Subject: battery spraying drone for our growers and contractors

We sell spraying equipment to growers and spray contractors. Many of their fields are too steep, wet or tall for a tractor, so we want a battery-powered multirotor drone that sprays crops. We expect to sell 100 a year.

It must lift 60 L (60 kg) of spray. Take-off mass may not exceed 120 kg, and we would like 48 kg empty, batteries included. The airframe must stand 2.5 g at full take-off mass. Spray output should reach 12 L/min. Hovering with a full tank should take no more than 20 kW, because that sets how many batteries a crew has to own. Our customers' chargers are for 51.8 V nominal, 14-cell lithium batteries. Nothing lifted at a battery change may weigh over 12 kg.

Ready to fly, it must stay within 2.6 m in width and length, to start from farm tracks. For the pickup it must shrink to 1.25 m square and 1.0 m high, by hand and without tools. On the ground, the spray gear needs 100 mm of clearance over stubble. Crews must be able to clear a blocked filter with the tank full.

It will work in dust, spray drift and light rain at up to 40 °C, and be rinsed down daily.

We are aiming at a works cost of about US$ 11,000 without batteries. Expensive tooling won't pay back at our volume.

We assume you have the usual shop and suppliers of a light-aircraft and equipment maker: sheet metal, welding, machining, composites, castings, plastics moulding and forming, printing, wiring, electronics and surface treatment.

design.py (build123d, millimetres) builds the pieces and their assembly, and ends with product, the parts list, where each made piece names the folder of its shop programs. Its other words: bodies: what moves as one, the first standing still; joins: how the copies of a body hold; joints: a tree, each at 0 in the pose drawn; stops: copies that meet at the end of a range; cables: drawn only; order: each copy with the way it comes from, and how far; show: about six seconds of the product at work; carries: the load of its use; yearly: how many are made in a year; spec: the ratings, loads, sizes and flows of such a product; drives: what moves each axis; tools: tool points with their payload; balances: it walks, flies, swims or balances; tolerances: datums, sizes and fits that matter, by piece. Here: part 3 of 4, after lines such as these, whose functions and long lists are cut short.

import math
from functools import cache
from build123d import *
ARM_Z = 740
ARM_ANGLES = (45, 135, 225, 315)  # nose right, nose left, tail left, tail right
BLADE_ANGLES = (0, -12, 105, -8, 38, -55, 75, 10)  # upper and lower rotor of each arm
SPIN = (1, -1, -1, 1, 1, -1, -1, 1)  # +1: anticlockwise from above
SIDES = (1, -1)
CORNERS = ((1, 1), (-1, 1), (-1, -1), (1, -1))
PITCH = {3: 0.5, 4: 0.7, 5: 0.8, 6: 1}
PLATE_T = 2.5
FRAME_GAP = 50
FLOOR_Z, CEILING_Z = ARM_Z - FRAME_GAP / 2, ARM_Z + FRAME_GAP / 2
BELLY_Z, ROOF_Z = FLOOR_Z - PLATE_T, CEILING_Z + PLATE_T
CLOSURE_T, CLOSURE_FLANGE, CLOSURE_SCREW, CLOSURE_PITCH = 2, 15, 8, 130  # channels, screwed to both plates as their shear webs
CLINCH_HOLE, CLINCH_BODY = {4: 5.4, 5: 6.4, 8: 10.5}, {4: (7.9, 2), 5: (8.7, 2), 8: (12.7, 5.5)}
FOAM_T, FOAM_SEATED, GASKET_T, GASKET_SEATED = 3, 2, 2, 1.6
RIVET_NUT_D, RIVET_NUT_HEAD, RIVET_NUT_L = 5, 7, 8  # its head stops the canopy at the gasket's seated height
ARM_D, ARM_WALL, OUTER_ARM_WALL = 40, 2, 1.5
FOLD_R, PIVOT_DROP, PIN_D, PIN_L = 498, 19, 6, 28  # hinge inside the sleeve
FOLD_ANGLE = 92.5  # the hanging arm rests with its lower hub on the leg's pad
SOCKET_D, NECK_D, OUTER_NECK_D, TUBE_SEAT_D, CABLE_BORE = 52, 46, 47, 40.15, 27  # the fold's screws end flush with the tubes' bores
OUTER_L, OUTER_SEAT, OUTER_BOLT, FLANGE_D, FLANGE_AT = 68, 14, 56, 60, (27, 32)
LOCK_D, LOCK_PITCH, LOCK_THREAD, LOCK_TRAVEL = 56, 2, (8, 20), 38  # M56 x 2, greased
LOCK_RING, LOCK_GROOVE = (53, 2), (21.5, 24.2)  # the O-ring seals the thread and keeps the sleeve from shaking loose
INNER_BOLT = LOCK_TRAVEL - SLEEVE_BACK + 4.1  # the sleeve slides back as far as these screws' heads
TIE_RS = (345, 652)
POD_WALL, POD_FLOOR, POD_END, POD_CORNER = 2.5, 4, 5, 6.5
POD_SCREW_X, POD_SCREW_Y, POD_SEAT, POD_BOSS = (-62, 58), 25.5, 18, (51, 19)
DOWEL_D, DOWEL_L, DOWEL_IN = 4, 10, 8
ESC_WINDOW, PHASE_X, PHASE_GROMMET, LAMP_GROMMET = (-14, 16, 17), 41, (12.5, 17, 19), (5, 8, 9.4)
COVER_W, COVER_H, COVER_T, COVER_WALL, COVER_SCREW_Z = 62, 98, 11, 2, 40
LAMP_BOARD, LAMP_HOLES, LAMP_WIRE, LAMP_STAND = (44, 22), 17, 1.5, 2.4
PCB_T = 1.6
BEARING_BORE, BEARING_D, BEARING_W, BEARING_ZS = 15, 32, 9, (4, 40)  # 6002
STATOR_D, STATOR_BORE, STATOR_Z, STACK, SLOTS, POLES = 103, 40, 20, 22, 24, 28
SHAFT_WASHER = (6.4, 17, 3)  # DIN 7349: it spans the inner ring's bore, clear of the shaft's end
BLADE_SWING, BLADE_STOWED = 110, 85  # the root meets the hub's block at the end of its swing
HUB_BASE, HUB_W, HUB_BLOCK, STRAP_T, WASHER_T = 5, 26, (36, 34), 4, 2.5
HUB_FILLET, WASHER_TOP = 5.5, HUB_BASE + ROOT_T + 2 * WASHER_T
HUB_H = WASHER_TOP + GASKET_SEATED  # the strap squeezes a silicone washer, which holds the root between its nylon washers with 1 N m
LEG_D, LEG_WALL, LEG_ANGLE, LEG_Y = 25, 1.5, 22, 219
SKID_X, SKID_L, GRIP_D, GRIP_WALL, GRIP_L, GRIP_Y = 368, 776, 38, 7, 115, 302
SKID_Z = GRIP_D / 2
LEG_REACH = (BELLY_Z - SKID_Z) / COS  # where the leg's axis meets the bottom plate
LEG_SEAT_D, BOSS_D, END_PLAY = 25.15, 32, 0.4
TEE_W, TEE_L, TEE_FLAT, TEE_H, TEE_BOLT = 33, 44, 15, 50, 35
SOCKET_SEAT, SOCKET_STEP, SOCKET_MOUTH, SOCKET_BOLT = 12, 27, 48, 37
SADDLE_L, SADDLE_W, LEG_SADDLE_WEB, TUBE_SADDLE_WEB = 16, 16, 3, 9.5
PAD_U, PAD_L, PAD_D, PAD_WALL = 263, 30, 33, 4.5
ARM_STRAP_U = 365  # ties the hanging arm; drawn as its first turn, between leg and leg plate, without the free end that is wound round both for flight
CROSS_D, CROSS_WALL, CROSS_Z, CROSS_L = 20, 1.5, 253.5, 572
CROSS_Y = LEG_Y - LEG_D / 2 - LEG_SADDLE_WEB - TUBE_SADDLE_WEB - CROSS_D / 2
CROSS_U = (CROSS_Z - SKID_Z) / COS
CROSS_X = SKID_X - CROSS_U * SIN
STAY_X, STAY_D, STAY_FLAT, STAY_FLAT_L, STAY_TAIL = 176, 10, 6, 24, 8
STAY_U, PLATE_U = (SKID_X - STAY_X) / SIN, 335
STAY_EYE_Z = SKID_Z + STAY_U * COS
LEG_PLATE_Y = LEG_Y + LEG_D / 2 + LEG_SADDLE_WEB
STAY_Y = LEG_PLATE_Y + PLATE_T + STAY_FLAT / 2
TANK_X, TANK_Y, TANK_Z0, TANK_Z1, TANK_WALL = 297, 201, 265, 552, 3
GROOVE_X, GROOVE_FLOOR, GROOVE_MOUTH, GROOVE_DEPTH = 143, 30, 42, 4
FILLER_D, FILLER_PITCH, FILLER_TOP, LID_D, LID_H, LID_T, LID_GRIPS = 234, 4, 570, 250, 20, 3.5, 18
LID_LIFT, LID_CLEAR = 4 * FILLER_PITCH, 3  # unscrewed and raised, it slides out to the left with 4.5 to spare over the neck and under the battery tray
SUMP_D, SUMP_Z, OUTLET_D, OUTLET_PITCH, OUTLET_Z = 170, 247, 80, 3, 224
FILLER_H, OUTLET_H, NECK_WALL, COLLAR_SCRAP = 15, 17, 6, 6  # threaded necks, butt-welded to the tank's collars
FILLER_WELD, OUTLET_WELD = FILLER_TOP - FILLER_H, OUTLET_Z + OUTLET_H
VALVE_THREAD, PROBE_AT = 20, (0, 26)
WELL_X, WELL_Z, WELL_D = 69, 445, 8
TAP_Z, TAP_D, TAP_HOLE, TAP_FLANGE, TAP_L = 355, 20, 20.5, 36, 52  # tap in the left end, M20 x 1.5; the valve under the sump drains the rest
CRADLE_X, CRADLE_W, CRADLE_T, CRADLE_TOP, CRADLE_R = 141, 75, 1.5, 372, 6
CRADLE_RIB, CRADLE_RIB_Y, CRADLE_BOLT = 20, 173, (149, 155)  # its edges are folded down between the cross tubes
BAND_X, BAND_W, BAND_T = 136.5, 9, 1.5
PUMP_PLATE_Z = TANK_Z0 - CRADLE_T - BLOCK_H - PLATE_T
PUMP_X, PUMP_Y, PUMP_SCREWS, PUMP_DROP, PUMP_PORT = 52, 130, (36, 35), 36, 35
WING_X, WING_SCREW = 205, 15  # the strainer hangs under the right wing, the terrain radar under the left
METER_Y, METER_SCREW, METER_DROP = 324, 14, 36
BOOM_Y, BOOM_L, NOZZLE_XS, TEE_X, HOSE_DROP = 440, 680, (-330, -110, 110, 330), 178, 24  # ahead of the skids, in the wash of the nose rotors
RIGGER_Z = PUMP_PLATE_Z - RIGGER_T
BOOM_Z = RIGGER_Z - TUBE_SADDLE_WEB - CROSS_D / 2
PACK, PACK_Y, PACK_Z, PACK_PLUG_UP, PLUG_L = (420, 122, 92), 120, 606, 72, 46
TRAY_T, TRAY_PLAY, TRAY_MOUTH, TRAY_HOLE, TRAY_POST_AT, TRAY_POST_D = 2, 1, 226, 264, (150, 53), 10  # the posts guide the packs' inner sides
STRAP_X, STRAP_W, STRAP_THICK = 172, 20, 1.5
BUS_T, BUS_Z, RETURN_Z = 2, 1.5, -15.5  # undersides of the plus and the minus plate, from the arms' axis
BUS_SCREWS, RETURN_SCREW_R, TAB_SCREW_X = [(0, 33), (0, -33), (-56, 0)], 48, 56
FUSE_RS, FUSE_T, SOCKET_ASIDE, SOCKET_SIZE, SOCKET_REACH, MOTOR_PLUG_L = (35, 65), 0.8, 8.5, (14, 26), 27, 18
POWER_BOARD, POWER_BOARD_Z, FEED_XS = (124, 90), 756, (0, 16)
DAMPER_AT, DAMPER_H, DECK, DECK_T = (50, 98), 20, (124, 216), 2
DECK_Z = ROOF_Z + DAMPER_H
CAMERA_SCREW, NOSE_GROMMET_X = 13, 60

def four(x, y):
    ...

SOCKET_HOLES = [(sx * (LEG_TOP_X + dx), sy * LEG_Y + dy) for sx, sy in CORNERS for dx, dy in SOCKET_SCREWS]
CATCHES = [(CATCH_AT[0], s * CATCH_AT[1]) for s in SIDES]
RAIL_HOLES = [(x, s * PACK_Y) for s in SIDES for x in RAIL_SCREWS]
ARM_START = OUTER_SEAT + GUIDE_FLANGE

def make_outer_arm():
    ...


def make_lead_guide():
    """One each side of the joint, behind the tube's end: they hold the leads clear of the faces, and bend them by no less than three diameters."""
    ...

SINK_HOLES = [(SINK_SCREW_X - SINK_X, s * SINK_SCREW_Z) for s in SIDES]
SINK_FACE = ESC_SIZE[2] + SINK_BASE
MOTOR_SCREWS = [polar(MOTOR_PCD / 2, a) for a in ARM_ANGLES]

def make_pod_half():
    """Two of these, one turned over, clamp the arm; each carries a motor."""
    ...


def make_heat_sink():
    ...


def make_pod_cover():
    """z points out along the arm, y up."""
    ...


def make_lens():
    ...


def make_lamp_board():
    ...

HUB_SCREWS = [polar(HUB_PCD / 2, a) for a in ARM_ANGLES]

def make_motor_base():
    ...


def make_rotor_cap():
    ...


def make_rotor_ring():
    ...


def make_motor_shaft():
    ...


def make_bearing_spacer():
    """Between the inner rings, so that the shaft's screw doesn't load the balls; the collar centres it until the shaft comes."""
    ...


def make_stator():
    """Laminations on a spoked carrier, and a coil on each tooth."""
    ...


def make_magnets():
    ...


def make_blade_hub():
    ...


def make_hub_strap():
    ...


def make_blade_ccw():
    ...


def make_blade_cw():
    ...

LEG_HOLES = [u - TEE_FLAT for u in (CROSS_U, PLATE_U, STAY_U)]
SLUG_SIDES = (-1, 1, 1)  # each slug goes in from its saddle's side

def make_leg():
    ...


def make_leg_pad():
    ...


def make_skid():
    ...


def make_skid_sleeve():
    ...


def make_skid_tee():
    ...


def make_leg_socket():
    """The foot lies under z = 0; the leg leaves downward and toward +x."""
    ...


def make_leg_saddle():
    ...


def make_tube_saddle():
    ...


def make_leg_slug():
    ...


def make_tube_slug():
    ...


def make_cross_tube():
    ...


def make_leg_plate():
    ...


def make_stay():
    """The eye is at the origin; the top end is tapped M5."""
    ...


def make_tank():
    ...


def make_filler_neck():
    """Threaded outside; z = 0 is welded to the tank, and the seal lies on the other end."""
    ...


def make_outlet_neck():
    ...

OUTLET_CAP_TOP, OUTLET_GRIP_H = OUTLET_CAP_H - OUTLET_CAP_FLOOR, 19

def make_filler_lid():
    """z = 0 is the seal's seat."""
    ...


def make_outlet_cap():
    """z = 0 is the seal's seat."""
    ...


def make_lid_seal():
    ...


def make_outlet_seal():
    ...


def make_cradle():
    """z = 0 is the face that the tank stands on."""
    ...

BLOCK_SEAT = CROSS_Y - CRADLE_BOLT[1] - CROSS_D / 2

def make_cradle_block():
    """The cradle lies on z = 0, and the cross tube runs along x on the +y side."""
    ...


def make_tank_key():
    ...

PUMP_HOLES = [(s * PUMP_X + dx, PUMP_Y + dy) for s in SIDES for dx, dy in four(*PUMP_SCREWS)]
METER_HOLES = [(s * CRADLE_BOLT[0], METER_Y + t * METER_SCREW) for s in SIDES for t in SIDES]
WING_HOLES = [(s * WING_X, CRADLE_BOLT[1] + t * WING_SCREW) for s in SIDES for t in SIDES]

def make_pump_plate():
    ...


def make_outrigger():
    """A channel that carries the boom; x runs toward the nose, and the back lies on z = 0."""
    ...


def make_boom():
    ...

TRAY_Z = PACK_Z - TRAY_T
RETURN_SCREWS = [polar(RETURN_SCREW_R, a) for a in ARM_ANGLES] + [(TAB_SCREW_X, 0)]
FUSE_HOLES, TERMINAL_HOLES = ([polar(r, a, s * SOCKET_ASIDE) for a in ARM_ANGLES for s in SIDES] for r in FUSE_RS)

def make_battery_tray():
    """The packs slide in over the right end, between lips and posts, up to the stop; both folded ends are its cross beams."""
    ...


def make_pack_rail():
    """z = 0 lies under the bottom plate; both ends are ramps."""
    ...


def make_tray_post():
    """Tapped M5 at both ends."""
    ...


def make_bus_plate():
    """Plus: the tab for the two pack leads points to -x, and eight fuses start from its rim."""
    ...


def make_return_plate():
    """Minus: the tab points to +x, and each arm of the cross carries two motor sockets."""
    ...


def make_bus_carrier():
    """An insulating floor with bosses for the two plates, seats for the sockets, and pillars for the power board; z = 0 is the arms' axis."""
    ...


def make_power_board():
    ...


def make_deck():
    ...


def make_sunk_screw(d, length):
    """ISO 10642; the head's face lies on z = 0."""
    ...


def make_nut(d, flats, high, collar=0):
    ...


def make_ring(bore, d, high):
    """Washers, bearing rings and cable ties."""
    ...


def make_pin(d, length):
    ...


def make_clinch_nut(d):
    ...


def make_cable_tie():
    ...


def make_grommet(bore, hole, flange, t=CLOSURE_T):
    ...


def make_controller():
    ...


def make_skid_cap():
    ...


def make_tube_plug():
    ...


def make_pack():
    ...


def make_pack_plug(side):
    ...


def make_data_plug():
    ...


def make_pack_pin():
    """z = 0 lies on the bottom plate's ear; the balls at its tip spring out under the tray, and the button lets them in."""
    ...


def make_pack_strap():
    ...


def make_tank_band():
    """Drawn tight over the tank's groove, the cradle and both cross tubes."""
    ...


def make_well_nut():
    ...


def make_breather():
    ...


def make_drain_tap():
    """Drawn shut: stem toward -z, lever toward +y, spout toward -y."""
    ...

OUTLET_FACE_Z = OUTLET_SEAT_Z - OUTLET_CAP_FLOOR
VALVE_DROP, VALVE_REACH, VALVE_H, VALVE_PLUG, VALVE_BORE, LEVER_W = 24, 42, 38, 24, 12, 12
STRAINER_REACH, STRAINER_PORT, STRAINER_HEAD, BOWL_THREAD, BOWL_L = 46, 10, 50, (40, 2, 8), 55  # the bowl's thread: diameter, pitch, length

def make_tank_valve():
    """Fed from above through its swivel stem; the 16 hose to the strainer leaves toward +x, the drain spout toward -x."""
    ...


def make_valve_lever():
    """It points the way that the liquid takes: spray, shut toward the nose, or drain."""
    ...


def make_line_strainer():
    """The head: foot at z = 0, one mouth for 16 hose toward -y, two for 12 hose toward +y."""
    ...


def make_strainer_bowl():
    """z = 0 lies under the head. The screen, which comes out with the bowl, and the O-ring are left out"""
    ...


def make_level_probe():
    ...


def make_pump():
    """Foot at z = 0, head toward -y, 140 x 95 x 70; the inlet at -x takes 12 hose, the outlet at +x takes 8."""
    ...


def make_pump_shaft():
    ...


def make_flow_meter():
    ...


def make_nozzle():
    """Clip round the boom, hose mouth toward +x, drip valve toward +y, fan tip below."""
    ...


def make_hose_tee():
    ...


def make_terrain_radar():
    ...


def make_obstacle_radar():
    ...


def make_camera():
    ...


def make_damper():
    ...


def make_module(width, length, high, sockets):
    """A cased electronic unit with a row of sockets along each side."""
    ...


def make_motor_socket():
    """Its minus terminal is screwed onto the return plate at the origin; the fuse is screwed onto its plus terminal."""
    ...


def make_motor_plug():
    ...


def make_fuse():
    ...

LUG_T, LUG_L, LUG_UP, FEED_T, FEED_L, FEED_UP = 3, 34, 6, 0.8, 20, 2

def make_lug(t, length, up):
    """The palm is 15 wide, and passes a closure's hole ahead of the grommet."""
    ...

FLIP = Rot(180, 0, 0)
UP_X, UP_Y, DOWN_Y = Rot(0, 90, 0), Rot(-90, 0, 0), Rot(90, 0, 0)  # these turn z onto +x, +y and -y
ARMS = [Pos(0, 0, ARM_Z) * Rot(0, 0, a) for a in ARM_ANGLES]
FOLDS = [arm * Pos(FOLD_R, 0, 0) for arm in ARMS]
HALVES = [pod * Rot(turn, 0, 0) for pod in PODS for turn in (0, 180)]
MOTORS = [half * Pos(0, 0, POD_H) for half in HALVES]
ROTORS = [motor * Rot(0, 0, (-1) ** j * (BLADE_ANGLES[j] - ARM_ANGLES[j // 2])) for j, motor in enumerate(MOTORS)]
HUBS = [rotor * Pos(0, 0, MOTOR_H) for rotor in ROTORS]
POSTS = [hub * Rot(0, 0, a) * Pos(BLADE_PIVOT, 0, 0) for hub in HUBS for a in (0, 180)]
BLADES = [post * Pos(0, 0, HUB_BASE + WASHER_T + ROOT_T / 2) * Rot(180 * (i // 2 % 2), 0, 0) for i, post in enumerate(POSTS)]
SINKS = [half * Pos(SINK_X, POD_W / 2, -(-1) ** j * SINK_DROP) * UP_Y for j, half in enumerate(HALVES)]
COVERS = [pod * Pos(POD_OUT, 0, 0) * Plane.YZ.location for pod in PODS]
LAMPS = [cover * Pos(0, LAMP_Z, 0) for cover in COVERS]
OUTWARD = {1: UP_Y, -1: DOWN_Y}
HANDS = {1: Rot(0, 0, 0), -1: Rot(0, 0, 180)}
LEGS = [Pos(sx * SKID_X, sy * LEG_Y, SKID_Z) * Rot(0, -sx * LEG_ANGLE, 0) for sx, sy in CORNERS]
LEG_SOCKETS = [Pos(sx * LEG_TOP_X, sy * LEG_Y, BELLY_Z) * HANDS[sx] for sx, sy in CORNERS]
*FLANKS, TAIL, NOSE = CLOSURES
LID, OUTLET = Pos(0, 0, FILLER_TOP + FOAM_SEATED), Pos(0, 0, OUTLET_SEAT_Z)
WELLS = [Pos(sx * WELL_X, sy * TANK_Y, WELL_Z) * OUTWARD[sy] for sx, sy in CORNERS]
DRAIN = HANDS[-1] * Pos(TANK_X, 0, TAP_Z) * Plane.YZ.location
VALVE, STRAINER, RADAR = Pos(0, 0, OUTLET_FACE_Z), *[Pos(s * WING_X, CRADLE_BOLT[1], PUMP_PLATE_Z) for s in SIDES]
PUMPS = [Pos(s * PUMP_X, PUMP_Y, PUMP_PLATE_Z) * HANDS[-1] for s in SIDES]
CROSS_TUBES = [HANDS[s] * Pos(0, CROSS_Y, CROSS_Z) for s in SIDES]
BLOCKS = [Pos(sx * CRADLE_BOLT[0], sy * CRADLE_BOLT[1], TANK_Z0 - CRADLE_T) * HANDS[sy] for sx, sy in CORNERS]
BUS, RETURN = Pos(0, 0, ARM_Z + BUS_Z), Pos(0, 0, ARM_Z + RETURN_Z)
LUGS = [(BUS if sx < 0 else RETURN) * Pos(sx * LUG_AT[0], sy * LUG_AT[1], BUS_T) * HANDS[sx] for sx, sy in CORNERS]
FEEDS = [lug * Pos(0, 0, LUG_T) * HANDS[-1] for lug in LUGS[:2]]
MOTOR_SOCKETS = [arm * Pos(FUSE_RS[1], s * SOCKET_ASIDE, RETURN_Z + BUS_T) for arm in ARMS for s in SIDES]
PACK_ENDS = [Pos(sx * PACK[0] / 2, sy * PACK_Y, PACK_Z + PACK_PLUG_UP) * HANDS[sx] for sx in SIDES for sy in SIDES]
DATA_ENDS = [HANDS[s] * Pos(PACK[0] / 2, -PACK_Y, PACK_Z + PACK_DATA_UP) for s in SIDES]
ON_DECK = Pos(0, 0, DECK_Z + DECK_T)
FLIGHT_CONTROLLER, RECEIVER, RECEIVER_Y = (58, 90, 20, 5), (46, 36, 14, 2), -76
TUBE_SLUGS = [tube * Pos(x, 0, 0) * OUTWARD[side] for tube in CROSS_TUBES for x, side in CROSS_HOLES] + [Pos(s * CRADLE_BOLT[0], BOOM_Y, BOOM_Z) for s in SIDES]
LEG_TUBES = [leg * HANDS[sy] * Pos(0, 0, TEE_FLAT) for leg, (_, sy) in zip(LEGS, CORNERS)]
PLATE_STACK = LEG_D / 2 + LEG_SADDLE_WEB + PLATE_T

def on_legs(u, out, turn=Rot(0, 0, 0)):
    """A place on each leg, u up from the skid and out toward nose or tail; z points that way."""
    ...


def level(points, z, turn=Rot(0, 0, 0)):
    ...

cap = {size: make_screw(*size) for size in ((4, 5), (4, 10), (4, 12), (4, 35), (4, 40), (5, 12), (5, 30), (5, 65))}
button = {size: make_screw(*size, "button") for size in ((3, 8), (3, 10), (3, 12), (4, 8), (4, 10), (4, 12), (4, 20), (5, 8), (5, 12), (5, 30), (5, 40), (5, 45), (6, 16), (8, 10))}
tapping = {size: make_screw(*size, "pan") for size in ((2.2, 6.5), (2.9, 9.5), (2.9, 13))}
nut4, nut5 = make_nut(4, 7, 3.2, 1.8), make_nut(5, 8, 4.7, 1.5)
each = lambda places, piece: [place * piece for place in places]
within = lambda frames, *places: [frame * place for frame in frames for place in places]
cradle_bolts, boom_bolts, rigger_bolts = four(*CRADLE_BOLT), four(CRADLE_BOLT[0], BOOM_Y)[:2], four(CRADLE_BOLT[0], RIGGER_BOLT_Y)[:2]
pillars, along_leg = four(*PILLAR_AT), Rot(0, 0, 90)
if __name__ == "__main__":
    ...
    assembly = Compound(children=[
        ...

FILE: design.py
        *each(within(FOLDS, *[Pos(x, s * d / 2, 0) * OUTWARD[s] for x, d in ((-INNER_BOLT, NECK_D), (OUTER_BOLT, OUTER_NECK_D)) for s in SIDES]), cap[4, 5]),  # Fold bolt
        *each(within(FOLDS, HANDS[-1], HANDS[1]), make_lead_guide()),  # Lead guide
        *each(within(FOLDS, Pos(ARM_START, 0, 0)), make_outer_arm()),  # Outer arm
        *each(within(ARMS, *[Pos(r, 0, 0) for r in TIE_RS]), make_cable_tie()),  # Cable tie
        *each(HALVES, make_pod_half()),  # Pod half
        *each(within(HALVES, *[Pos(x, POD_SCREW_Y, POD_SEAT) for x in POD_SCREW_X]), cap[5, 30]),  # Pod screw
        *each(within(HALVES, Pos(POD_SCREW_X[0], 0, ARM_D / 2 + DOWEL_IN - DOWEL_L)), make_pin(DOWEL_D, DOWEL_L)),  # Pod dowel
        *each(within(MOTORS, Pos(PHASE_X, 0, -POD_FLOOR)), make_grommet(*PHASE_GROMMET, POD_FLOOR)),  # Phase grommet
        *each(SINKS, make_heat_sink()),  # Heat sink
        *each(SINKS, make_controller()),  # Speed controller
        *each(within(SINKS, *level(SINK_HOLES, SINK_FACE)), button[4, 20]),  # Sink screw
        *each(within(LAMPS, Pos(0, 0, -POD_END)), make_grommet(*LAMP_GROMMET, POD_END)),  # Lamp grommet
        *each(COVERS, make_pod_cover()),  # Pod cover
        *each(within(COVERS, *[Pos(0, s * COVER_SCREW_Z, COVER_T - 4) for s in SIDES]), button[3, 12]),  # Cover screw
        *each(within(LAMPS[:2], Pos(0, 0, COVER_T)), make_lens()),  # Red lens
        *each(within(LAMPS[2:], Pos(0, 0, COVER_T)), make_lens()),  # Green lens
        *each(within(LAMPS, Pos(0, 0, LAMP_STAND)), make_lamp_board()),  # Lamp board
        *each(within(LAMPS, *[Pos(s * LAMP_HOLES, 0, LAMP_STAND) * FLIP for s in SIDES]), tapping[2.2, 6.5]),  # Lamp screw
        *each(MOTORS, make_motor_base()),  # Motor base
        *each(within(MOTORS, *level(MOTOR_SCREWS, -POD_FLOOR, FLIP)), cap[4, 12]),  # Motor screw
        *each(MOTORS, make_stator()),  # Stator
        *each(within(MOTORS, *[Pos(0, 0, z) for z in BEARING_ZS]), make_ring(21, BEARING_D, BEARING_W)),  # Bearing outer ring
        *each(within(ROTORS, *[Pos(0, 0, z) for z in BEARING_ZS]), make_ring(BEARING_BORE, 20.4, BEARING_W)),  # Bearing inner ring
        *each(ROTORS, make_rotor_cap()),  # Rotor cap
        *each(ROTORS, make_rotor_ring()),  # Rotor ring
        *each(ROTORS, make_magnets()),  # Magnets
        *each(ROTORS, make_motor_shaft()),  # Motor shaft
        *each(ROTORS, make_bearing_spacer()),  # Bearing spacer
        *each(within(ROTORS, Pos(0, 0, BEARING_ZS[0] - SHAFT_WASHER[2])), make_ring(*SHAFT_WASHER)),  # Shaft washer
        *each(within(ROTORS, Pos(0, 0, BEARING_ZS[0] - SHAFT_WASHER[2]) * FLIP), button[6, 16]),  # Shaft screw
        *each(HUBS, make_blade_hub()),  # Blade hub
        *each(within(HUBS, Pos(0, 0, HUB_H)), make_hub_strap()),  # Hub strap
        *each(within(HUBS, *level(HUB_SCREWS, HUB_H + STRAP_T)), cap[4, 35]),  # Hub screw
        *each(within(POSTS, Pos(0, 0, HUB_H + STRAP_T)), button[6, 16]),  # Blade screw
        *each(within(POSTS, Pos(0, 0, HUB_BASE), Pos(0, 0, WASHER_TOP - WASHER_T)), make_ring(13, 24, WASHER_T)),  # Blade washer
        *each(within(POSTS, Pos(0, 0, WASHER_TOP)), make_ring(13, 24, GASKET_T)),  # Friction washer
        *each([b for i, b in enumerate(BLADES) if SPIN[i // 2] > 0], make_blade_ccw()),  # Blade CCW
        *each([b for i, b in enumerate(BLADES) if SPIN[i // 2] < 0], make_blade_cw()),  # Blade CW
        *each([Pos(s * SKID_X, 0, SKID_Z) * Rot(0, -s * LEG_ANGLE, 0) for s in SIDES], make_skid()),  # Skid
        *each(level(four(SKID_X, GRIP_Y), SKID_Z), make_skid_sleeve()),  # Skid sleeve
        *each([Pos(sx * SKID_X, sy * SKID_L / 2, SKID_Z) * OUTWARD[sy] for sx, sy in CORNERS], make_skid_cap()),  # Skid cap
        *each(LEGS, make_skid_tee()),  # Skid tee
        *each(LEG_TUBES, make_leg()),  # Leg
        *each(within(LEGS, Pos(0, 0, PAD_U)), make_leg_pad()),  # Leg pad
        *each(within(LEGS, Pos(0, 0, ARM_STRAP_U)), make_ring(LEG_D, LEG_D + 2 * STRAP_THICK, STRAP_W)),  # Arm strap
        *each(within(LEG_TUBES, *[Pos(0, 0, z) * OUTWARD[side] for z, side in zip(LEG_HOLES, SLUG_SIDES)]), make_leg_slug()),  # Leg slug
        *each(LEG_SOCKETS, make_leg_socket()),  # Leg socket
        *each([leg * HANDS[sx] * Pos(-TEE_W / 2, 0, 0) * Rot(0, -90, 0) for leg, (sx, _) in zip(LEGS, CORNERS)], cap[4, 40]),  # Skid bolt
        *each([leg * HANDS[sx] * Pos(TEE_W / 2, 0, 0) * UP_X for leg, (sx, _) in zip(LEGS, CORNERS)], nut4),  # Skid nut
        *each(on_legs(TEE_BOLT, BOSS_D / 2) + on_legs(LEG_REACH - SOCKET_BOLT, BOSS_D / 2), cap[4, 40]),  # Leg bolt
        *each(on_legs(TEE_BOLT, -BOSS_D / 2, FLIP) + on_legs(LEG_REACH - SOCKET_BOLT, -BOSS_D / 2, FLIP), nut4),  # Leg nut
        *each(level(SOCKET_HOLES, FLOOR_Z), cap[4, 12]),  # Socket screw
        *each(on_legs(CROSS_U, -LEG_D / 2 - LEG_SADDLE_WEB, along_leg) + [p for u in (PLATE_U, STAY_U) for p in on_legs(u, LEG_D / 2 + LEG_SADDLE_WEB, FLIP * along_leg)], make_leg_saddle()),  # Leg saddle
        *each([Pos(sx * CROSS_X, sy * (LEG_Y - LEG_D / 2 - LEG_SADDLE_WEB), CROSS_Z) * OUTWARD[-sy] for sx, sy in CORNERS] + level(boom_bolts, RIGGER_Z, FLIP), make_tube_saddle()),  # Tube saddle
        *each(CROSS_TUBES, make_cross_tube()),  # Cross tube
        *each(TUBE_SLUGS, make_tube_slug()),  # Tube slug
        *each(on_legs(CROSS_U, LEG_D / 2), cap[5, 65]),  # Cross bolt
        *each(on_legs(CROSS_U, CROSS_Y - CROSS_D / 2 - LEG_Y, FLIP), nut5),  # Cross nut
        *each([Pos(0, sy * (LEG_PLATE_Y + PLATE_T / 2), 0) * HANDS[sx] * DOWN_Y for sx, sy in CORNERS], make_leg_plate()),  # Leg plate
        *each(on_legs(PLATE_U, -LEG_D / 2, FLIP), button[5, 40]),  # Plate bolt
        *each(on_legs(STAY_U, -LEG_D / 2, FLIP), button[5, 45]),  # Stay bolt
        *each(on_legs(PLATE_U, PLATE_STACK) + on_legs(STAY_U, PLATE_STACK + STAY_FLAT), nut5),  # Plate nut
        *each(level(four(STAY_X, STAY_Y), STAY_EYE_Z), make_stay()),  # Stay
        *each(level(four(STAY_X, STAY_Y), FLOOR_Z), cap[5, 12]),  # Stay screw
        *each([HANDS[s] * Pos(CRADLE_X, 0, TANK_Z0) for s in SIDES], make_cradle()),  # Cradle
        *each(BLOCKS, make_cradle_block()),  # Cradle block
        *each(within(BLOCKS, Pos(0, BLOCK_SEAT + CROSS_D, -CROSS_D / 2) * UP_Y), button[5, 30]),  # Block bolt
        *each([Pos(sx * GROOVE_X, sy * CRADLE_BOLT[1], TANK_Z0) * HANDS[sx] for sx, sy in CORNERS], make_tank_key()),  # Tank key
        *each(level(cradle_bolts, TANK_Z0 + GROOVE_DEPTH), make_sunk_screw(5, 16)),  # Cradle bolt
        *each(level(cradle_bolts[:2], RIGGER_Z, FLIP), button[5, 12]),  # Pump plate bolt
        make_tank(),  # Tank-1
        Pos(0, 0, FILLER_WELD) * make_filler_neck(),  # Filler neck-1
        Pos(0, 0, OUTLET_WELD) * FLIP * make_outlet_neck(),  # Outlet neck-1
        *each([Pos(s * BAND_X, 0, 0) for s in SIDES], make_tank_band()),  # Tank band
        *each(WELLS, make_well_nut()),  # Well nut
        *each(within(WELLS[2:], Pos(0, 0, 1.5)), button[4, 10]),  # Blanking screw
        DRAIN * Pos(0, 0, GASKET_SEATED) * make_drain_tap(),  # Drain tap-1
        DRAIN * Pos(0, 0, GASKET_SEATED - GASKET_T) * make_ring(TAP_D, TAP_FLANGE - 2, GASKET_T),  # Tap washer-1
        DRAIN * Pos(0, 0, -TANK_WALL) * FLIP * make_nut(TAP_D, 30, 7),  # Tap nut-1
        LID * make_filler_lid(),  # Filler lid-1
        LID * Pos(0, 0, -FOAM_T) * make_lid_seal(),  # Lid seal-1
        LID * Pos(0, 0, LID_T) * make_breather(),  # Breather-1
        LID * FLIP * make_nut(12, 17, 5),  # Breather nut-1
        OUTLET * make_outlet_cap(),  # Outlet cap-1
        OUTLET * make_outlet_seal(),  # Outlet seal-1
        VALVE * make_tank_valve(),  # Tank valve-1
        VALVE * make_valve_lever(),  # Valve lever-1
        Pos(*PROBE_AT, OUTLET_FACE_Z) * make_level_probe(),  # Level probe-1
        Pos(0, 0, PUMP_PLATE_Z) * make_pump_plate(),  # Pump plate-1
        *each(PUMPS, make_pump()),  # Pump
        *each(within(PUMPS, Pos(0, 0, -PUMP_DROP) * UP_Y), make_pump_shaft()),  # Pump shaft

        *each(level(PUMP_HOLES + WING_HOLES, PUMP_PLATE_Z + PLATE_T), cap[4, 10]),  # Pump screw
        STRAINER * make_line_strainer(),  # Line strainer-1
        STRAINER * Pos(0, 0, -STRAINER_HEAD) * make_strainer_bowl(),  # Strainer bowl-1
        *each([Pos(s * CRADLE_BOLT[0], 0, PUMP_PLATE_Z) * Rot(0, 0, 90) * FLIP for s in SIDES], make_outrigger()),  # Outrigger
        *each(level(rigger_bolts, PUMP_PLATE_Z + PLATE_T), button[5, 12]),  # Outrigger bolt
        *each(level(four(CRADLE_BOLT[0], METER_Y)[:2], RIGGER_Z), make_flow_meter()),  # Flow meter
        *each(level(METER_HOLES, PUMP_PLATE_Z), button[3, 8]),  # Meter screw
        Pos(0, BOOM_Y, BOOM_Z) * make_boom(),  # Boom-1
        *each([Pos(s * length / 2, y, z) * HANDS[s] * UP_X for length, y, z in ((CROSS_L, CROSS_Y, CROSS_Z), (CROSS_L, -CROSS_Y, CROSS_Z), (BOOM_L, BOOM_Y, BOOM_Z)) for s in SIDES], make_tube_plug()),  # Tube plug
        *each(level(boom_bolts, BOOM_Z - CROSS_D / 2, FLIP), button[5, 40]),  # Boom bolt
        *each(level(boom_bolts, PUMP_PLATE_Z) + level(rigger_bolts, RIGGER_Z, FLIP), nut5),  # Boom nut
        *each([Pos(x, BOOM_Y, BOOM_Z) * Rot(0, 0, 180 * i) for i, x in enumerate(NOZZLE_XS)], make_nozzle()),  # Nozzle
        *each([Pos(s * TEE_X, BOOM_Y, BOOM_Z) for s in SIDES], make_hose_tee()),  # Hose tee
        RADAR * make_terrain_radar(),  # Terrain radar-1
        Pos(0, TANK_Y + 1.5, WELL_Z) * UP_Y * make_obstacle_radar(),  # Obstacle radar-1
        *each(within(WELLS[:2], Pos(0, 0, 4.5)), button[4, 12]),  # Radar screw
        NOSE * FLIP * make_camera(),  # Camera-1
        *each([NOSE * Pos(s * CAMERA_SCREW, 0, CLOSURE_T) for s in SIDES], button[3, 8]),  # Camera screw
        Pos(0, 0, TRAY_Z) * make_battery_tray(),  # Battery tray-1
        *each(level(four(*TRAY_POST_AT), PACK_Z), make_tray_post()),  # Tray post
        *each(level(four(*TRAY_POST_AT), FLOOR_Z) + level(four(*TRAY_POST_AT), TRAY_Z, FLIP), button[5, 12]),  # Post screw
        *each([Pos(0, s * PACK_Y, BELLY_Z) for s in SIDES], make_pack_rail()),  # Pack rail
        *each(level(RAIL_HOLES, FLOOR_Z), tapping[2.9, 9.5]),  # Rail screw
        *each(level(CATCHES, FLOOR_Z), make_pack_pin()),  # Pack pin
        *each([Pos(0, s * PACK_Y, PACK_Z) for s in SIDES], make_pack()),  # Battery pack
        *each(level(four(STRAP_X, PACK_Y), TRAY_Z), make_pack_strap()),  # Pack strap
        *each(PACK_ENDS[:2], make_pack_plug(1)),  # Minus plug
        *each(PACK_ENDS[2:], make_pack_plug(-1)),  # Plus plug
        *each(DATA_ENDS, make_data_plug()),  # Data plug
        Pos(0, 0, ARM_Z) * make_bus_carrier(),  # Bus carrier-1
        *each(level(pillars, BELLY_Z, FLIP), tapping[2.9, 13]),  # Carrier screw
        BUS * make_bus_plate(),  # Bus plate-1
        RETURN * make_return_plate(),  # Return plate-1
        *each(within([RETURN], *level(RETURN_SCREWS, BUS_T)) + within([BUS], *level(BUS_SCREWS, BUS_T)), tapping[2.9, 9.5]),  # Bus screw
        *each(within([BUS], *level(FUSE_HOLES, 0, FLIP)), make_clinch_nut(5)),  # Fuse nut
        *each(within(ARMS, *[Pos(sum(FUSE_RS) / 2, s * SOCKET_ASIDE, BUS_Z + BUS_T) for s in SIDES]), make_fuse()),  # Motor fuse
        *each(within([RETURN], *level(TERMINAL_HOLES, 0, FLIP)) + within([BUS], *level(FUSE_HOLES + TERMINAL_HOLES, BUS_T + FUSE_T)), button[5, 8]),  # Terminal screw
        *each(MOTOR_SOCKETS, make_motor_socket()),  # Motor socket
        *each(within(MOTOR_SOCKETS, Pos(SOCKET_REACH, 0, 0)), make_motor_plug()),  # Motor plug
        *each(LUGS, make_lug(LUG_T, LUG_L, LUG_UP)),  # Lug
        *each(FEEDS, make_lug(FEED_T, FEED_L, FEED_UP)),  # Feed lug
        *each(within(FEEDS, Pos(0, 0, FEED_T)) + within(LUGS[2:], Pos(0, 0, LUG_T)), button[8, 10]),  # Lug bolt
        *each(within(LUGS, Pos(0, 0, -BUS_T) * FLIP), make_clinch_nut(8)),  # Lug nut
        Pos(0, 0, POWER_BOARD_Z) * make_power_board(),  # Power board-1
        *each(level(pillars, POWER_BOARD_Z + PCB_T), tapping[2.9, 9.5]),  # Board screw
        *each(level(four(*DAMPER_AT), ROOF_Z), make_damper()),  # Damper
        *each(level(four(*DAMPER_AT), DECK_Z + DECK_T), button[3, 8]),  # Damper screw
        Pos(0, 0, DECK_Z) * make_deck(),  # Deck-1
        ON_DECK * make_module(*FLIGHT_CONTROLLER),  # Flight controller-1
        ON_DECK * Pos(0, RECEIVER_Y, 0) * make_module(*RECEIVER),  # Receiver-1
        ON_DECK * Pos(0, -RECEIVER_Y, 0) * make_module(*RECEIVER),  # Satellite receiver-1
    ])


# The product

X, Y, Z = Vector(1, 0, 0), Vector(0, 1, 0), Vector(0, 0, 1)
WORLD = Location()


def spot(frame, *point):
    return [round(v, 2) for v in (frame * Pos(*point)).position]


def way(frame, direction):
    return [round(v, 6) for v in (frame * Pos(direction)).position - frame.position]


def copies(piece, count, index=0):
    """The names of the index-th set of count copies."""
    return [f"{piece}-{index * count + i + 1}" for i in range(count)]


def put(names, direction=Z, travel=30, frame=WORLD):
    return {"put": [names] if isinstance(names, str) else list(names), "from": way(frame, direction), "travel": travel}


def first(name):
    return {"put": [name]}


def tied(names):
    return {"put": names, "in_place": "tied"}


def group(name, steps, *move):
    return [{"group": name, "steps": steps}, put("@" + name, *move)]


def made(folder, material, finish, **more):
    return {"folder": folder, "material": material, "finish": finish, **more}


def bought(name, finish, material, grams, **more):
    return {"bought": name, "finish": finish, "material": material, "grams": grams, **more}


def thread(male, d, start, end, pitch=None):
    return {"male": male, "d": d, "pitch": pitch or PITCH[d], "from": list(start), "to": list(end)}


def blade_name(i):
    hand = SPIN[i // 2]
    return f"Blade {'CCW' if hand > 0 else 'CW'}-{2 * SPIN[:i // 2].count(hand) + i % 2 + 1}"


def stowed(j):
    """The joint values that lay a rotor's hub across its arm and both blades back along it."""
    ahead = (ARM_ANGLES[j // 2] - BLADE_ANGLES[j]) % 360
    back = BLADE_STOWED if ahead >= 180 else -BLADE_STOWED
    return {f"rotor {j + 1}": SPIN[j] * (ahead % 180 - 90), f"blade fold {2 * j + 1}": back, f"blade fold {2 * j + 2}": -back}


def lens_name(k):
    return f"{('Red', 'Green')[k // 2]} lens-{k % 2 + 1}"


AL52, AL61, AL63, AL75, LAMINATE = "aluminium 5052-H32", "aluminium 6061-T6", "aluminium 6063-T6", "aluminium 7075-T6", "phenolic laminate"
BLACK, CARBON, RED, MILKY = "#17181b anodised", "#202226 paint", "#e01818 plastic", "#eeeae8 plastic"
FRAMELESS = "frameless outrunner motor 103 x 22, 24 slots, 28 poles N42SH, 95 rpm/V, 52 V 3000 W"
PUMP = "brushless motor diaphragm pump 52 V 60 W, 8 L/min, 5 bar, IP67"
BLADE = "carbon fibre folding propeller blade 40 x 13, {}, steel-bushed, of a balanced pair, 4200 rpm"
BALL_VALVE = "three-way ball valve, bottom entry, swivel stem M20 x 1.5 with FKM seal, push-in for 16 hose"
LINE_STRAINER = "line strainer, 50 mesh, with screw bowl, push-in for one 16 and two 12 hoses"
WING_THREADS = [thread(False, 4, (0, s * WING_SCREW, 0), (0, s * WING_SCREW, -10)) for s in SIDES]
pieces = {
    "Bottom plate": made("bottom_plate", AL75, CARBON), "Top plate": made("top_plate", AL75, CARBON),
    "Side closure": made("side_closure", AL63, BLACK), "Tail closure": made("tail_closure", AL63, BLACK),
    "Nose closure": made("nose_closure", AL63, BLACK), "Corner closure": made("corner_closure", "PA12", "black plastic"), "Root socket": made("root_socket", AL61, BLACK),
    "Canopy": made("canopy", "ASA", RED), "Canopy gasket": made("canopy_gasket", "foam", "black rubber"),
    "Arm stub": made("arm_stub", AL75, CARBON), "Outer arm": made("outer_arm", AL75, CARBON), "Inner socket": made("inner_socket", AL75, BLACK),
    "Outer socket": made("outer_socket", AL75, BLACK, threads=[thread(True, LOCK_D, (LOCK_THREAD[0], 0, 0), (LOCK_GROOVE[0], 0, 0), LOCK_PITCH)]),
    "Lock sleeve": made("lock_sleeve", AL75, BLACK, threads=[thread(False, LOCK_D, (LOCK_THREAD[1], 0, 0), (LOCK_THREAD[0], 0, 0), LOCK_PITCH)]),
    "Lead guide": made("lead_guide", "PA12", "black plastic"), "Pod half": made("pod_half", AL61, BLACK), "Heat sink": made("heat_sink", AL63, "aluminium"),
    "Pod cover": made("pod_cover", "PA12", "black plastic"), "Red lens": made("lens", "acrylic", "#ff3020 plastic"),
    "Green lens": made("lens", "acrylic", "#30ff90 plastic"), "Lamp board": made("lamp_board", "FR4", "white plastic"),
    "Motor base": made("motor_base", AL61, BLACK), "Rotor cap": made("rotor_cap", AL61, BLACK), "Bearing spacer": made("bearing_spacer", AL61, "aluminium"),
    "Rotor ring": made("rotor_ring", "mild steel S235", "black paint"), "Motor shaft": made("motor_shaft", "stainless steel 303", "stainless steel"),
    "Blade hub": made("blade_hub", AL75, BLACK), "Hub strap": made("hub_strap", AL75, BLACK),
    "Skid": made("skid", AL75, CARBON), "Skid sleeve": made("skid_sleeve", "foam", "#8a8683 rubber"), "Skid tee": made("skid_tee", AL61, BLACK),
    "Leg": made("leg", AL75, CARBON), "Leg socket": made("leg_socket", AL61, BLACK), "Leg saddle": made("leg_saddle", AL61, BLACK),
    "Tube saddle": made("tube_saddle", AL61, BLACK), "Cross tube": made("cross_tube", AL75, CARBON), "Leg plate": made("leg_plate", AL75, CARBON),
    "Leg slug": made("leg_slug", AL61, "aluminium"), "Tube slug": made("tube_slug", AL61, "aluminium"), "Leg pad": made("leg_pad", "rubber EPDM", "black rubber"),
    "Stay": made("stay", AL61, BLACK), "Cradle": made("cradle", AL52, BLACK), "Cradle block": made("cradle_block", AL61, BLACK), "Tank key": made("tank_key", AL61, BLACK),
    "Tank": made("tank", "HDPE", MILKY),
    "Filler neck": made("filler_neck", "HDPE", MILKY, threads=[thread(True, FILLER_D, (0, 0, FILLER_H), (0, 0, 0), FILLER_PITCH)]),
    "Outlet neck": made("outlet_neck", "HDPE", MILKY, threads=[thread(True, OUTLET_D, (0, 0, OUTLET_H), (0, 0, 0), OUTLET_PITCH)]),
    "Filler lid": made("filler_lid", "PP", "#c0281e plastic", threads=[thread(False, FILLER_D, (0, 0, LID_T - LID_H), (0, 0, -6), FILLER_PITCH)]),
    "Lid seal": made("lid_seal", "foam", "black rubber"),
    "Outlet cap": made("outlet_cap", "PP", "#e04a1e plastic", threads=[thread(False, OUTLET_D, (0, 0, OUTLET_CAP_TOP), (0, 0, 6), OUTLET_PITCH)]),
    "Outlet seal": made("outlet_seal", "rubber FKM", "black rubber"),
    "Pump plate": made("pump_plate", AL75, CARBON), "Outrigger": made("outrigger", AL63, BLACK), "Boom": made("boom", AL75, CARBON),
    "Battery tray": made("battery_tray", AL52, CARBON), "Tray post": made("tray_post", AL61, BLACK), "Pack rail": made("pack_rail", "HDPE", "black plastic"),
    "Bus carrier": made("bus_carrier", "PA12", "white plastic"), "Bus plate": made("bus_plate", "copper", "tin"), "Return plate": made("return_plate", "copper", "tin"),
    "Power board": made("power_board", "FR4", "green plastic"), "Deck": made("deck", LAMINATE, "black plastic"),

    "Stator": bought(FRAMELESS, "copper", "electrical steel M270-35A", 430), "Magnets": bought(FRAMELESS, "nickel", "NdFeB", 93),
    **{f"Blade {hand}": bought(BLADE.format(hand), "#26282c plastic", "carbon fibre epoxy", 120) for hand in ("CCW", "CW")},
    "Speed controller": bought("potted sensorless FOC speed controller, 14S 60 V, 80 A, 150 A peak, 5 V lamp output", "black plastic", "epoxy", 75),
    "Battery pack": bought("semi-solid lithium battery 14S 51.8 V 46 Ah with protection board, 500 A fuse, thermistor, keyed poles and two CAN sockets", "#1238b8 plastic", "PVC", 9400),
    "Minus plug": bought("latching single-pole plug 500 A, flat contact", "black plastic", "PA6", 70),
    "Plus plug": bought("latching anti-spark single-pole plug 500 A, round contact, red", "#b01820 plastic", "PA6", 70),
    "Data plug": bought("keyed push-pull plug, 4 poles, IP67", "black plastic", "PA6", 9),
    "Pack pin": bought("ball lock pin 6 x 115 grip", "stainless steel", "stainless steel 304", 34),
    "Pack strap": bought("non-slip hook-and-loop webbing strap 20 x 500", "black fabric", "fabric", 12),
    "Arm strap": bought("hook-and-loop cinch strap 20 x 500 with end loop", "black fabric", "fabric", 12),
    "Tank band": bought("nylon cable tie 9 x 1500", "#cfc6bd plastic", "PA6", 20), "Cable tie": bought("nylon cable tie 8 x 200", "white plastic", "PA6", 3),
    "Lead grommet": bought("rubber grommet 12.5 x 17 x 2", "black rubber", "rubber EPDM", 2), "Cable grommet": bought("rubber grommet 10 x 14 x 2", "black rubber", "rubber EPDM", 1),
    "Phase grommet": bought("rubber grommet 12.5 x 17 x 4", "black rubber", "rubber EPDM", 1), "Tube plug": bought("ribbed end plug for 20 tube", "black plastic", "LDPE", 1),
    "Lamp grommet": bought("rubber grommet 5 x 8 x 5", "black rubber", "rubber EPDM", 0.4), "Root grommet": bought("rubber grommet 16 x 22 x 2", "black rubber", "rubber EPDM", 2),
    "Skid cap": bought("rubber ferrule for 25 tube", "black rubber", "rubber EPDM", 11),
    "Well nut": bought("sealed rubber well nut M4", "black rubber", "rubber FKM", 2, threads=[thread(False, 4, (0, 0, 1.5), (0, 0, -11))]),
    "Drain tap": bought("drum tap with M20 x 1.5 bulkhead stem", "white plastic", "PP", 30, threads=[thread(True, TAP_D, (0, 0, 0), (0, 0, -16), 1.5)]),
    "Tap nut": bought("back nut M20 x 1.5", "white plastic", "PP", 4, threads=[thread(False, TAP_D, (0, 0, 0), (0, 0, 7), 1.5)]),
    "Tap washer": bought("rubber sealing washer 20 x 34 x 2", "white rubber", "rubber FKM", 2),
    "Breather": bought("breather vent M12 x 1.5", "black plastic", "PA6", 3, threads=[thread(True, 12, (0, 0, 0), (0, 0, -10), 1.5)]),
    "Breather nut": bought("back nut M12 x 1.5", "black plastic", "PA6", 1, threads=[thread(False, 12, (0, 0, 0), (0, 0, 5), 1.5)]),
    "Tank valve": bought(BALL_VALVE, "black plastic", "PP-GF30", 50, threads=[thread(True, VALVE_THREAD, (0, 0, 0), (0, 0, 9), 1.5)]),
    "Valve lever": bought(BALL_VALVE, "#e04a1e plastic", "PP-GF30", 20),
    "Line strainer": bought(LINE_STRAINER, "black plastic", "PP-GF30", 55, threads=[thread(False, BOWL_THREAD[0], (0, 0, -STRAINER_HEAD), (0, 0, BOWL_THREAD[2] - STRAINER_HEAD), BOWL_THREAD[1]), *WING_THREADS]),
    "Strainer bowl": bought(LINE_STRAINER, "black plastic", "PP-GF30", 50, threads=[thread(True, BOWL_THREAD[0], (0, 0, 0), (0, 0, BOWL_THREAD[2] - 1), BOWL_THREAD[1])]),
    "Level probe": bought("optical level sensor M12 x 1.5, 5 V", "black plastic", "PPSU", 12, threads=[thread(True, 12, (0, 0, 0), (0, 0, 8), 1.5)]),
    "Pump": bought(PUMP, "black plastic", "PP", 625, threads=[thread(False, 4, (x, y, 0), (x, y, -10)) for x, y in four(*PUMP_SCREWS)]),
    "Pump shaft": bought(PUMP, "aluminium", "stainless steel 304", 60),
    "Flow meter": bought("turbine flow sensor 5 V, 1 to 10 L/min", "black plastic", "acetal (POM)", 35, threads=[thread(False, 3, (0, s * METER_SCREW, 0), (0, s * METER_SCREW, -8)) for s in SIDES]),
    "Nozzle": bought("flat fan nozzle 110-08 with drip valve and clip for 20 tube", "black plastic", "acetal (POM)", 28),
    "Hose tee": bought("push-in tee for 8 hose with clip for 20 tube", "black plastic", "acetal (POM)", 12),
    "Terrain radar": bought("24 GHz terrain radar sensor 12 V 2 W", "white plastic", "ASA", 85, threads=WING_THREADS),
    "Obstacle radar": bought("77 GHz obstacle radar sensor 12 V 3 W", "black plastic", "ASA", 130),
    "Camera": bought("forward camera 12 V 2 W, IP67", "black plastic", "ASA", 35, threads=[thread(False, 3, (s * CAMERA_SCREW, 0, 0), (s * CAMERA_SCREW, 0, 8)) for s in SIDES]),
    "Radio antenna": bought("2.4 GHz whip antenna with M6 bulkhead stud", "black plastic", "TPU", 18, threads=[thread(True, 6, (0, 0, 0), (0, 0, -9))]),
    "Damper": bought("rubber vibration mount 12 x 20, M3 both ends", "black rubber", "rubber NR", 4, threads=[thread(False, 3, (0, 0, a), (0, 0, b)) for a, b in ((0, 7), (DAMPER_H, DAMPER_H - 7))]),
    "Flight controller": bought("flight controller with two inertial units and two supply inputs, 5 V 3 W", "aluminium", AL61, 120),
    "Receiver": bought("control, telemetry and video link module 12 V 4 W", "black plastic", "ABS", 45),
    "Satellite receiver": bought("RTK satellite receiver with heading from two antennas, 5 V 1 W", "black plastic", "ABS", 40),
    "Satellite antenna": bought("helical multi-band satellite antenna with M6 bulkhead stud", "black plastic", "ASA", 20, threads=[thread(True, 6, (0, 0, 0), (0, 0, -9))]),
    "Motor socket": bought("keyed two-pole socket connector 120 A, 250 A peak, with M5 terminals", "black plastic", "PA6", 25,
                           threads=[thread(False, 5, (0, 0, 0), (0, 0, 7)), thread(False, 5, (0, 0, BUS_Z - RETURN_Z), (0, 0, BUS_Z - RETURN_Z - 8))]),
    "Motor plug": bought("keyed two-pole plug connector 120 A, 250 A peak", "black plastic", "PA6", 18),
    "Motor fuse": bought("bolt-down fuse MIDI 125 A 70 V", "#d8a0b0 plastic", "PA6", 4),
    "Hinge pin": bought("hardened dowel pin ISO 8734 6 x 28", "stainless steel", "stainless steel 420", 6),
    "Friction washer": bought("silicone washer 13 x 24 x 2, 40 Shore A", "black rubber", "silicone", 0.7),
    "Rivet nut": bought("rivet nut M3 with 2 mm spacer head", "aluminium", AL61, 0.5, threads=[thread(False, 3, (0, 0, FOAM_SEATED), (0, 0, -RIVET_NUT_L))]),
    "Standoff": bought("hexagon spacer M3 x 50, male and female", "aluminium", AL61, 3.5, threads=[thread(False, 3, (0, 0, 0), (0, 0, 8)), thread(True, 3, (0, 0, FRAME_GAP), (0, 0, FRAME_GAP + 8))]),
    "Lug": bought("copper cable lug 35 mm2, M8, narrow palm", "tin", "copper", 14), "Feed lug": bought("ring terminal 1 mm2, M8", "tin", "copper", 1.5),
    "Lug nut": bought("self-clinching nut M8", "zinc steel", "mild steel S235", 3.5, threads=[thread(False, 8, (0, 0, CLINCH_BODY[8][1]), (0, 0, -0.9), 1.25)]),
    "Shaft washer": bought("heavy washer DIN 7349 M6", "stainless steel", "stainless steel 304", 4.6),
}
# Screws in tapped metal go in with thread-locker. The root bolts are A4-80, tightened to 8 N m
STANDARD = {
    "BEARING 6002": ("Bearing outer ring", "Bearing inner ring"), "ORING 53x2": ("Lock seal",), "CLINCH M4": ("Clinch nut",), "CLINCH M5": ("Fuse nut",), "ISO2338 4x10": ("Pod dowel",),
    "NYLON M6": ("Hinge washer",), "NYLON M12": ("Blade washer",), "ISO4032 M6": ("Antenna nut",),
    "ISO10511 M4": ("Skid nut", "Leg nut"), "ISO7040 M5": ("Cross nut", "Plate nut", "Boom nut"), "ISO10642 M5x16": ("Cradle bolt",),
    "ISO4762 M4x5": ("Fold bolt",), "ISO4762 M4x10": ("Pump screw",), "ISO4762 M4x12": ("Motor screw", "Socket screw"), "ISO4762 M4x35": ("Hub screw",),
    "ISO4762 M4x40": ("Skid bolt", "Leg bolt"), "ISO4762 M5x12": ("Stay screw",), "ISO4762 M5x30": ("Pod screw",), "ISO4762 M5x65": ("Cross bolt",),
    "ISO7380 M3x8": ("Standoff screw", "Meter screw", "Camera screw", "Damper screw"), "ISO7380 M3x10": ("Canopy screw",), "ISO7380 M3x12": ("Cover screw",),
    "ISO7380 M4x8": ("Closure screw", "Stub screw"), "ISO7380 M4x10": ("Blanking screw",), "ISO7380 M4x12": ("Radar screw",), "ISO7380 M4x20": ("Sink screw",),
    "ISO7380 M5x8": ("Terminal screw",), "ISO7380 M5x12": ("Post screw", "Outrigger bolt", "Pump plate bolt"), "ISO7380 M5x30": ("Block bolt",),
    "ISO7380 M5x40": ("Plate bolt", "Boom bolt"), "ISO7380 M5x45": ("Stay bolt",), "ISO7380 M6x16": ("Root bolt", "Shaft screw", "Blade screw"), "ISO7380 M8x10": ("Lug bolt",),
    "TAPPING 2.2x6.5": ("Lamp screw",), "TAPPING 2.9x9.5": ("Bus screw", "Board screw", "Rail screw"), "TAPPING 2.9x13": ("Carrier screw",),
}
pieces.update({piece: {"bought": size, **({"finish": "stainless steel"} if size.startswith(("ISO", "TAPPING")) else {})} for size, names in STANDARD.items() for piece in names})
pieces["Blanking screw"]["finish"] = "blackened steel"

CLOSURE_NAMES = ("Side closure-1", "Side closure-2", "Tail closure-1", "Nose closure-1")
bodies, joints, joins, stops, drives = {"frame": ["Bottom plate-1"]}, [], [], [], []
for k, fold in enumerate(FOLDS):
    n = k + 1
    two = ("Pod half", "Pod dowel", "Phase grommet", "Heat sink", "Speed controller", "Cover screw", "Lamp screw", "Motor base", "Stator")
    bodies[f"arm {n}"] = [f"Outer socket-{n}", f"Lock seal-{n}", f"Outer arm-{n}", f"Pod cover-{n}", f"Lamp board-{n}", f"Lamp grommet-{n}", lens_name(k), f"Lead guide-{2 * n}", f"Cable tie-{2 * n}", *copies("Fold bolt", 2, 2 * k + 1),
                          *[c for p in two for c in copies(p, 2, k)], *[c for p in ("Pod screw", "Sink screw", "Bearing outer ring") for c in copies(p, 4, k)], *copies("Motor screw", 8, k)]
    bodies[f"sleeve {n}"] = [f"Lock sleeve-{n}"]
    joints += [{"name": f"lock {n}", "type": "turn-slide", "on": "frame", "moves": f"sleeve {n}", "at": spot(fold, 0, 0, 0), "axis": way(fold, X), "range": [-LOCK_TRAVEL, 0],
                "holds_by": [f"Lock seal-{n}", f"Lock sleeve-{n}"]},
               {"name": f"fold {n}", "type": "hinge", "on": "frame", "moves": f"arm {n}", "at": spot(fold, 0, 0, -PIVOT_DROP), "axis": way(fold, Y), "range": [0, FOLD_ANGLE],
                "after": {f"lock {n}.turn": -360 * (LOCK_THREAD[1] - LOCK_THREAD[0]) / LOCK_PITCH, f"lock {n}.slide": -LOCK_TRAVEL, **stowed(2 * k), **stowed(2 * k + 1)},
                "holds_by": [f"Lock sleeve-{n}", f"Outer socket-{n}"]}]
    stops += [{"joint": f"fold {n}", "at": 0, "between": [f"Outer socket-{n}", f"Inner socket-{n}"]}, {"joint": f"fold {n}", "at": FOLD_ANGLE, "between": [f"Hub strap-{2 * n}", f"Leg pad-{n}"]}]
    joins += [[f"Hinge pin-{n}", f"Inner socket-{n}", "glue"], [f"Arm stub-{n}", f"Root socket-{n}", "glue"], [f"Root grommet-{n}", f"Root socket-{n}", "snap"],
              [f"Leg pad-{n}", f"Leg-{n}", "press"], [f"Arm strap-{n}", f"Leg-{n}", "tie"], [f"Corner closure-{n}", CLOSURE_NAMES[3 - k // 2], "glue"], [f"Lug nut-{n}", "Bus plate-1" if CORNERS[k][0] < 0 else "Return plate-1", "press"],
              [f"Arm stub-{n}", f"Inner socket-{n}", "glue"], [f"Outer arm-{n}", f"Outer socket-{n}", "glue"],
              [lens_name(k), f"Pod cover-{n}", "glue"], [f"Cable tie-{2 * n - 1}", f"Arm stub-{n}", "tie"], [f"Cable tie-{2 * n}", f"Outer arm-{n}", "tie"],
              [f"Skid sleeve-{n}", f"Skid-{1 + (CORNERS[k][0] < 0)}", "press"], [f"Skid cap-{n}", f"Skid-{1 + (CORNERS[k][0] < 0)}", "press"],
              [f"Well nut-{n}", "Tank-1", "press"],  # rubber that swells behind the wall
              [f"Pack strap-{n}", f"Battery pack-{k // 2 + 1}", "tie"], [f"Pack strap-{n}", "Battery tray-1", "tie"],
              [f"Lead grommet-{n}", f"Side closure-{k // 2 + 1}", "snap"], [f"Lamp grommet-{n}", f"Pod half-{2 * n - 1}", "snap"], [f"Nozzle-{n}", "Boom-1", "clamp"],
              *[[c, CLOSURE_NAMES[k], "press"] for c in copies("Clinch nut", 6, k)]]
for j, motor in enumerate(MOTORS):
    n = j + 1
    bodies[f"bell {n}"] = [*[f"{p}-{n}" for p in ("Rotor cap", "Rotor ring", "Magnets", "Motor shaft", "Bearing spacer", "Shaft washer", "Shaft screw", "Blade hub", "Hub strap")],
                           *copies("Bearing inner ring", 2, j), *copies("Blade screw", 2, j), *copies("Hub screw", 4, j), *copies("Blade washer", 4, j), *copies("Friction washer", 2, j)]
    joints.append({"name": f"rotor {n}", "type": "hinge", "on": f"arm {j // 2 + 1}", "moves": f"bell {n}", "at": spot(motor, 0, 0, STATOR_Z), "axis": [0, 0, SPIN[j]]})
    # 95 rpm/V gives 0.1 N m an ampere: 8 N m at the controller's 80 A, 15 at its 150 A peak.
    # The propeller takes 7.8 N m at 2890 rpm, hovering with a full tank at 115 kg, and 13 N m at 3700 rpm
    drives.append({"joint": f"rotor {n}", "by": [f"Stator-{n}", f"Magnets-{n}"], "rated": 8, "peak": 15, "speed": 3700 * 6, "brake": False})
    joins += [[f"Stator-{n}", f"Motor base-{n}", "glue"], [f"Rotor ring-{n}", f"Rotor cap-{n}", "glue"], [f"Magnets-{n}", f"Rotor ring-{n}", "glue"],
              [f"Motor shaft-{n}", f"Rotor cap-{n}", "press"], [f"Pod dowel-{n}", f"Pod half-{n}", "press"], [f"Phase grommet-{n}", f"Pod half-{n}", "snap"],
              [f"Speed controller-{n}", f"Heat sink-{n}", "glue"],
              *[[c, f"Motor base-{n}", "press"] for c in copies("Bearing outer ring", 2, j)],
              [f"Motor plug-{n}", f"Motor socket-{n}", "press"],  # held by its contact springs, and pulled by hand
              [f"Fuse nut-{n}", "Bus plate-1", "press"]]
for i, place in enumerate(BLADES):
    bodies[f"blade {i + 1}"] = [blade_name(i)]
    joints.append({"name": f"blade fold {i + 1}", "type": "hinge", "on": f"bell {i // 2 + 1}", "moves": f"blade {i + 1}", "at": spot(place, 0, 0, 0), "axis": [0, 0, 1],
                   "range": [-BLADE_SWING, BLADE_SWING], "holds_by": [f"Blade washer-{2 * i + 2}", blade_name(i)]})
for i, pump in enumerate(PUMPS):
    n = i + 1
    bodies[f"pump shaft {n}"] = [f"Pump shaft-{n}"]
    joints.append({"name": f"pump {n}", "type": "hinge", "on": "frame", "moves": f"pump shaft {n}", "at": spot(pump, 0, 42, -PUMP_DROP), "axis": way(pump, Y)})
    drives.append({"joint": f"pump {n}", "by": [f"Pump-{n}", f"Pump shaft-{n}"], "rated": 0.15, "peak": 0.3, "speed": 3000 * 6, "brake": False})
    joins += [[f"Tank band-{n}", "Tank-1", "tie"], [f"Tank band-{n}", f"Cradle-{n}", "tie"], [f"Hose tee-{n}", "Boom-1", "clamp"],
              [f"Cable grommet-{n}", f"Side closure-{n}", "snap"], [f"Cable grommet-{n + 2}", "Nose closure-1", "snap"],
              [f"Pack pin-{n}", "Battery tray-1", "snap"],
              [f"Minus plug-{n}", f"Battery pack-{n}", "press"], [f"Plus plug-{n}", f"Battery pack-{n}", "press"], [f"Data plug-{n}", f"Battery pack-{3 - n}", "press"]]  # latched, and pulled by hand
bodies.update({"lid": ["Filler lid-1", "Lid seal-1", "Breather-1", "Breather nut-1"], "lever": ["Valve lever-1"], "bowl": ["Strainer bowl-1"]})
joints += [{"name": "valve", "type": "hinge", "on": "frame", "moves": "lever", "at": spot(VALVE, 0, 0, -VALVE_DROP), "axis": [0, 0, 1], "range": [0, 180], "holds_by": ["Tank valve-1", "Valve lever-1"]},
           {"name": "strainer", "type": "screw", "on": "frame", "moves": "bowl", "at": spot(STRAINER, 0, 0, -STRAINER_HEAD), "axis": [0, 0, -1], "pitch": BOWL_THREAD[1],
            "range": [0, 360 * BOWL_THREAD[2] / BOWL_THREAD[1]], "comes_out": True}]
stops += [{"joint": "valve", "at": at, "between": ["Valve lever-1", "Tank valve-1"]} for at in (0, 180)]
joints.append({"name": "filler", "type": "screw", "on": "frame", "moves": "lid", "at": [0, 0, FILLER_TOP], "axis": [0, 0, 1], "pitch": FILLER_PITCH, "range": [0, 360 * LID_LIFT / FILLER_PITCH], "comes_out": True})
joins += [["Filler neck-1", "Tank-1", "weld"], ["Outlet neck-1", "Tank-1", "weld"], *[[f"Tube plug-{i + 1}", tube, "press"] for i, tube in enumerate(["Cross tube-1"] * 2 + ["Cross tube-2"] * 2 + ["Boom-1"] * 2)],
          *[[c, "Top plate-1", "crimp"] for c in copies("Rivet nut", 6)],
          ["Lid seal-1", "Filler lid-1", "press"],  # caught behind the thread
          *[[f"{unit}-1", "Deck-1", "glue"] for unit in ("Flight controller", "Receiver", "Satellite receiver")]]  # on double-sided foam tape


# Order of assembly: from the skids up

def motor_steps(j):
    n, m = j + 1, MOTORS[j]
    rings = lambda i: [f"Bearing outer ring-{2 * j + i}", f"Bearing inner ring-{2 * j + i}"]
    bell = [first(f"Rotor cap-{n}"), put(f"Motor shaft-{n}", Z, 65, m), put(f"Rotor ring-{n}", -Z, 55, m), put(f"Magnets-{n}", -Z, 45, m)]
    motor = [first(f"Motor base-{n}"), put(rings(1), -Z, 20, m), put(f"Bearing spacer-{n}", Z, 40, m), put(rings(2), Z, 15, m), put(f"Stator-{n}", Z, 40, m), *group(f"bell {n}", bell, Z, 55, m),
             put(f"Shaft washer-{n}", -Z, 12, m), put(f"Shaft screw-{n}", -Z, 25, m)]
    half = [first(f"Pod half-{n}"), put(f"Pod dowel-{n}", -Z, 35, m), put(f"Phase grommet-{n}", Z, 10, m), *group(f"motor {n}", motor, Z, 10, m), put(copies("Motor screw", 4, j), -Z, 65, m)]
    return group(f"pod half {n}", half, Z, 30, m)


def arm_steps(k):
    n, f, screws = k + 1, FOLDS[k], copies("Fold bolt", 4, k)
    arm = [first(f"Outer socket-{n}"), put(f"Lock seal-{n}", -X, 35, f), put(f"Inner socket-{n}", -X, 20, f), put(copies("Hinge washer", 2, k), -Z, 20, f), put(f"Hinge pin-{n}", Y, 45, f),
           put(f"Lock sleeve-{n}", -X, 120, f), put(f"Lead guide-{2 * n - 1}", -X, 95, f), put(f"Lead guide-{2 * n}", X, 75, f), put(f"Arm stub-{n}", -X, 80, f), put(f"Outer arm-{n}", X, 60, f),
           put(screws[::2], Y, 12, f), put(screws[1::2], -Y, 12, f), *group(f"root {n}", [first(f"Root socket-{n}"), put(f"Root grommet-{n}", -X, 10, f)], -X, 100, f),
           put(f"Stub screw-{n}", Z, 15), put(f"Stub screw-{n + 4}", -Z, 15), tied(copies("Cable tie", 2, k))]
    return group(f"arm {n}", arm, Z, 50) + [put(copies("Root bolt", 4, k + 4), -Z, 22)]


def pod_steps(k):
    n, c = k + 1, COVERS[k]
    steps = motor_steps(2 * k) + motor_steps(2 * k + 1)
    steps += [put(copies("Pod screw", 2, j), Z, 70, HALVES[j]) for j in (2 * k, 2 * k + 1)]
    for j in (2 * k, 2 * k + 1):
        steps += group(f"controller {j + 1}", [first(f"Heat sink-{j + 1}"), put(f"Speed controller-{j + 1}", -Z, 15, SINKS[j])], Z, 30, SINKS[j])
        steps.append(put(copies("Sink screw", 2, j), Z, 30, SINKS[j]))
    lamp = [first(f"Pod cover-{n}"), put(lens_name(k), Z, 10, c), put(f"Lamp board-{n}", -Z, 10, c), put(copies("Lamp screw", 2, k), -Z, 15, c)]
    return steps + [put(f"Lamp grommet-{n}", Z, 12, c)] + group(f"lamp {n}", lamp, Z, 15, c) + [put(copies("Cover screw", 2, k), Z, 20, c)]


def propeller_steps(j):
    n, h, washers = j + 1, HUBS[j], copies("Blade washer", 4, j)
    prop = [first(f"Blade hub-{n}"), put(washers[::2], Z, 20, h), put([blade_name(2 * j), blade_name(2 * j + 1)], Z, 35, h), put(washers[1::2], Z, 10, h),
            put(copies("Friction washer", 2, j), Z, 10, h), put(f"Hub strap-{n}", Z, 10, h), put(copies("Blade screw", 2, j), Z, 22, h)]
    return group(f"propeller {n}", prop, Z, 25, h) + [put(copies("Hub screw", 4, j), Z, 42, h)]
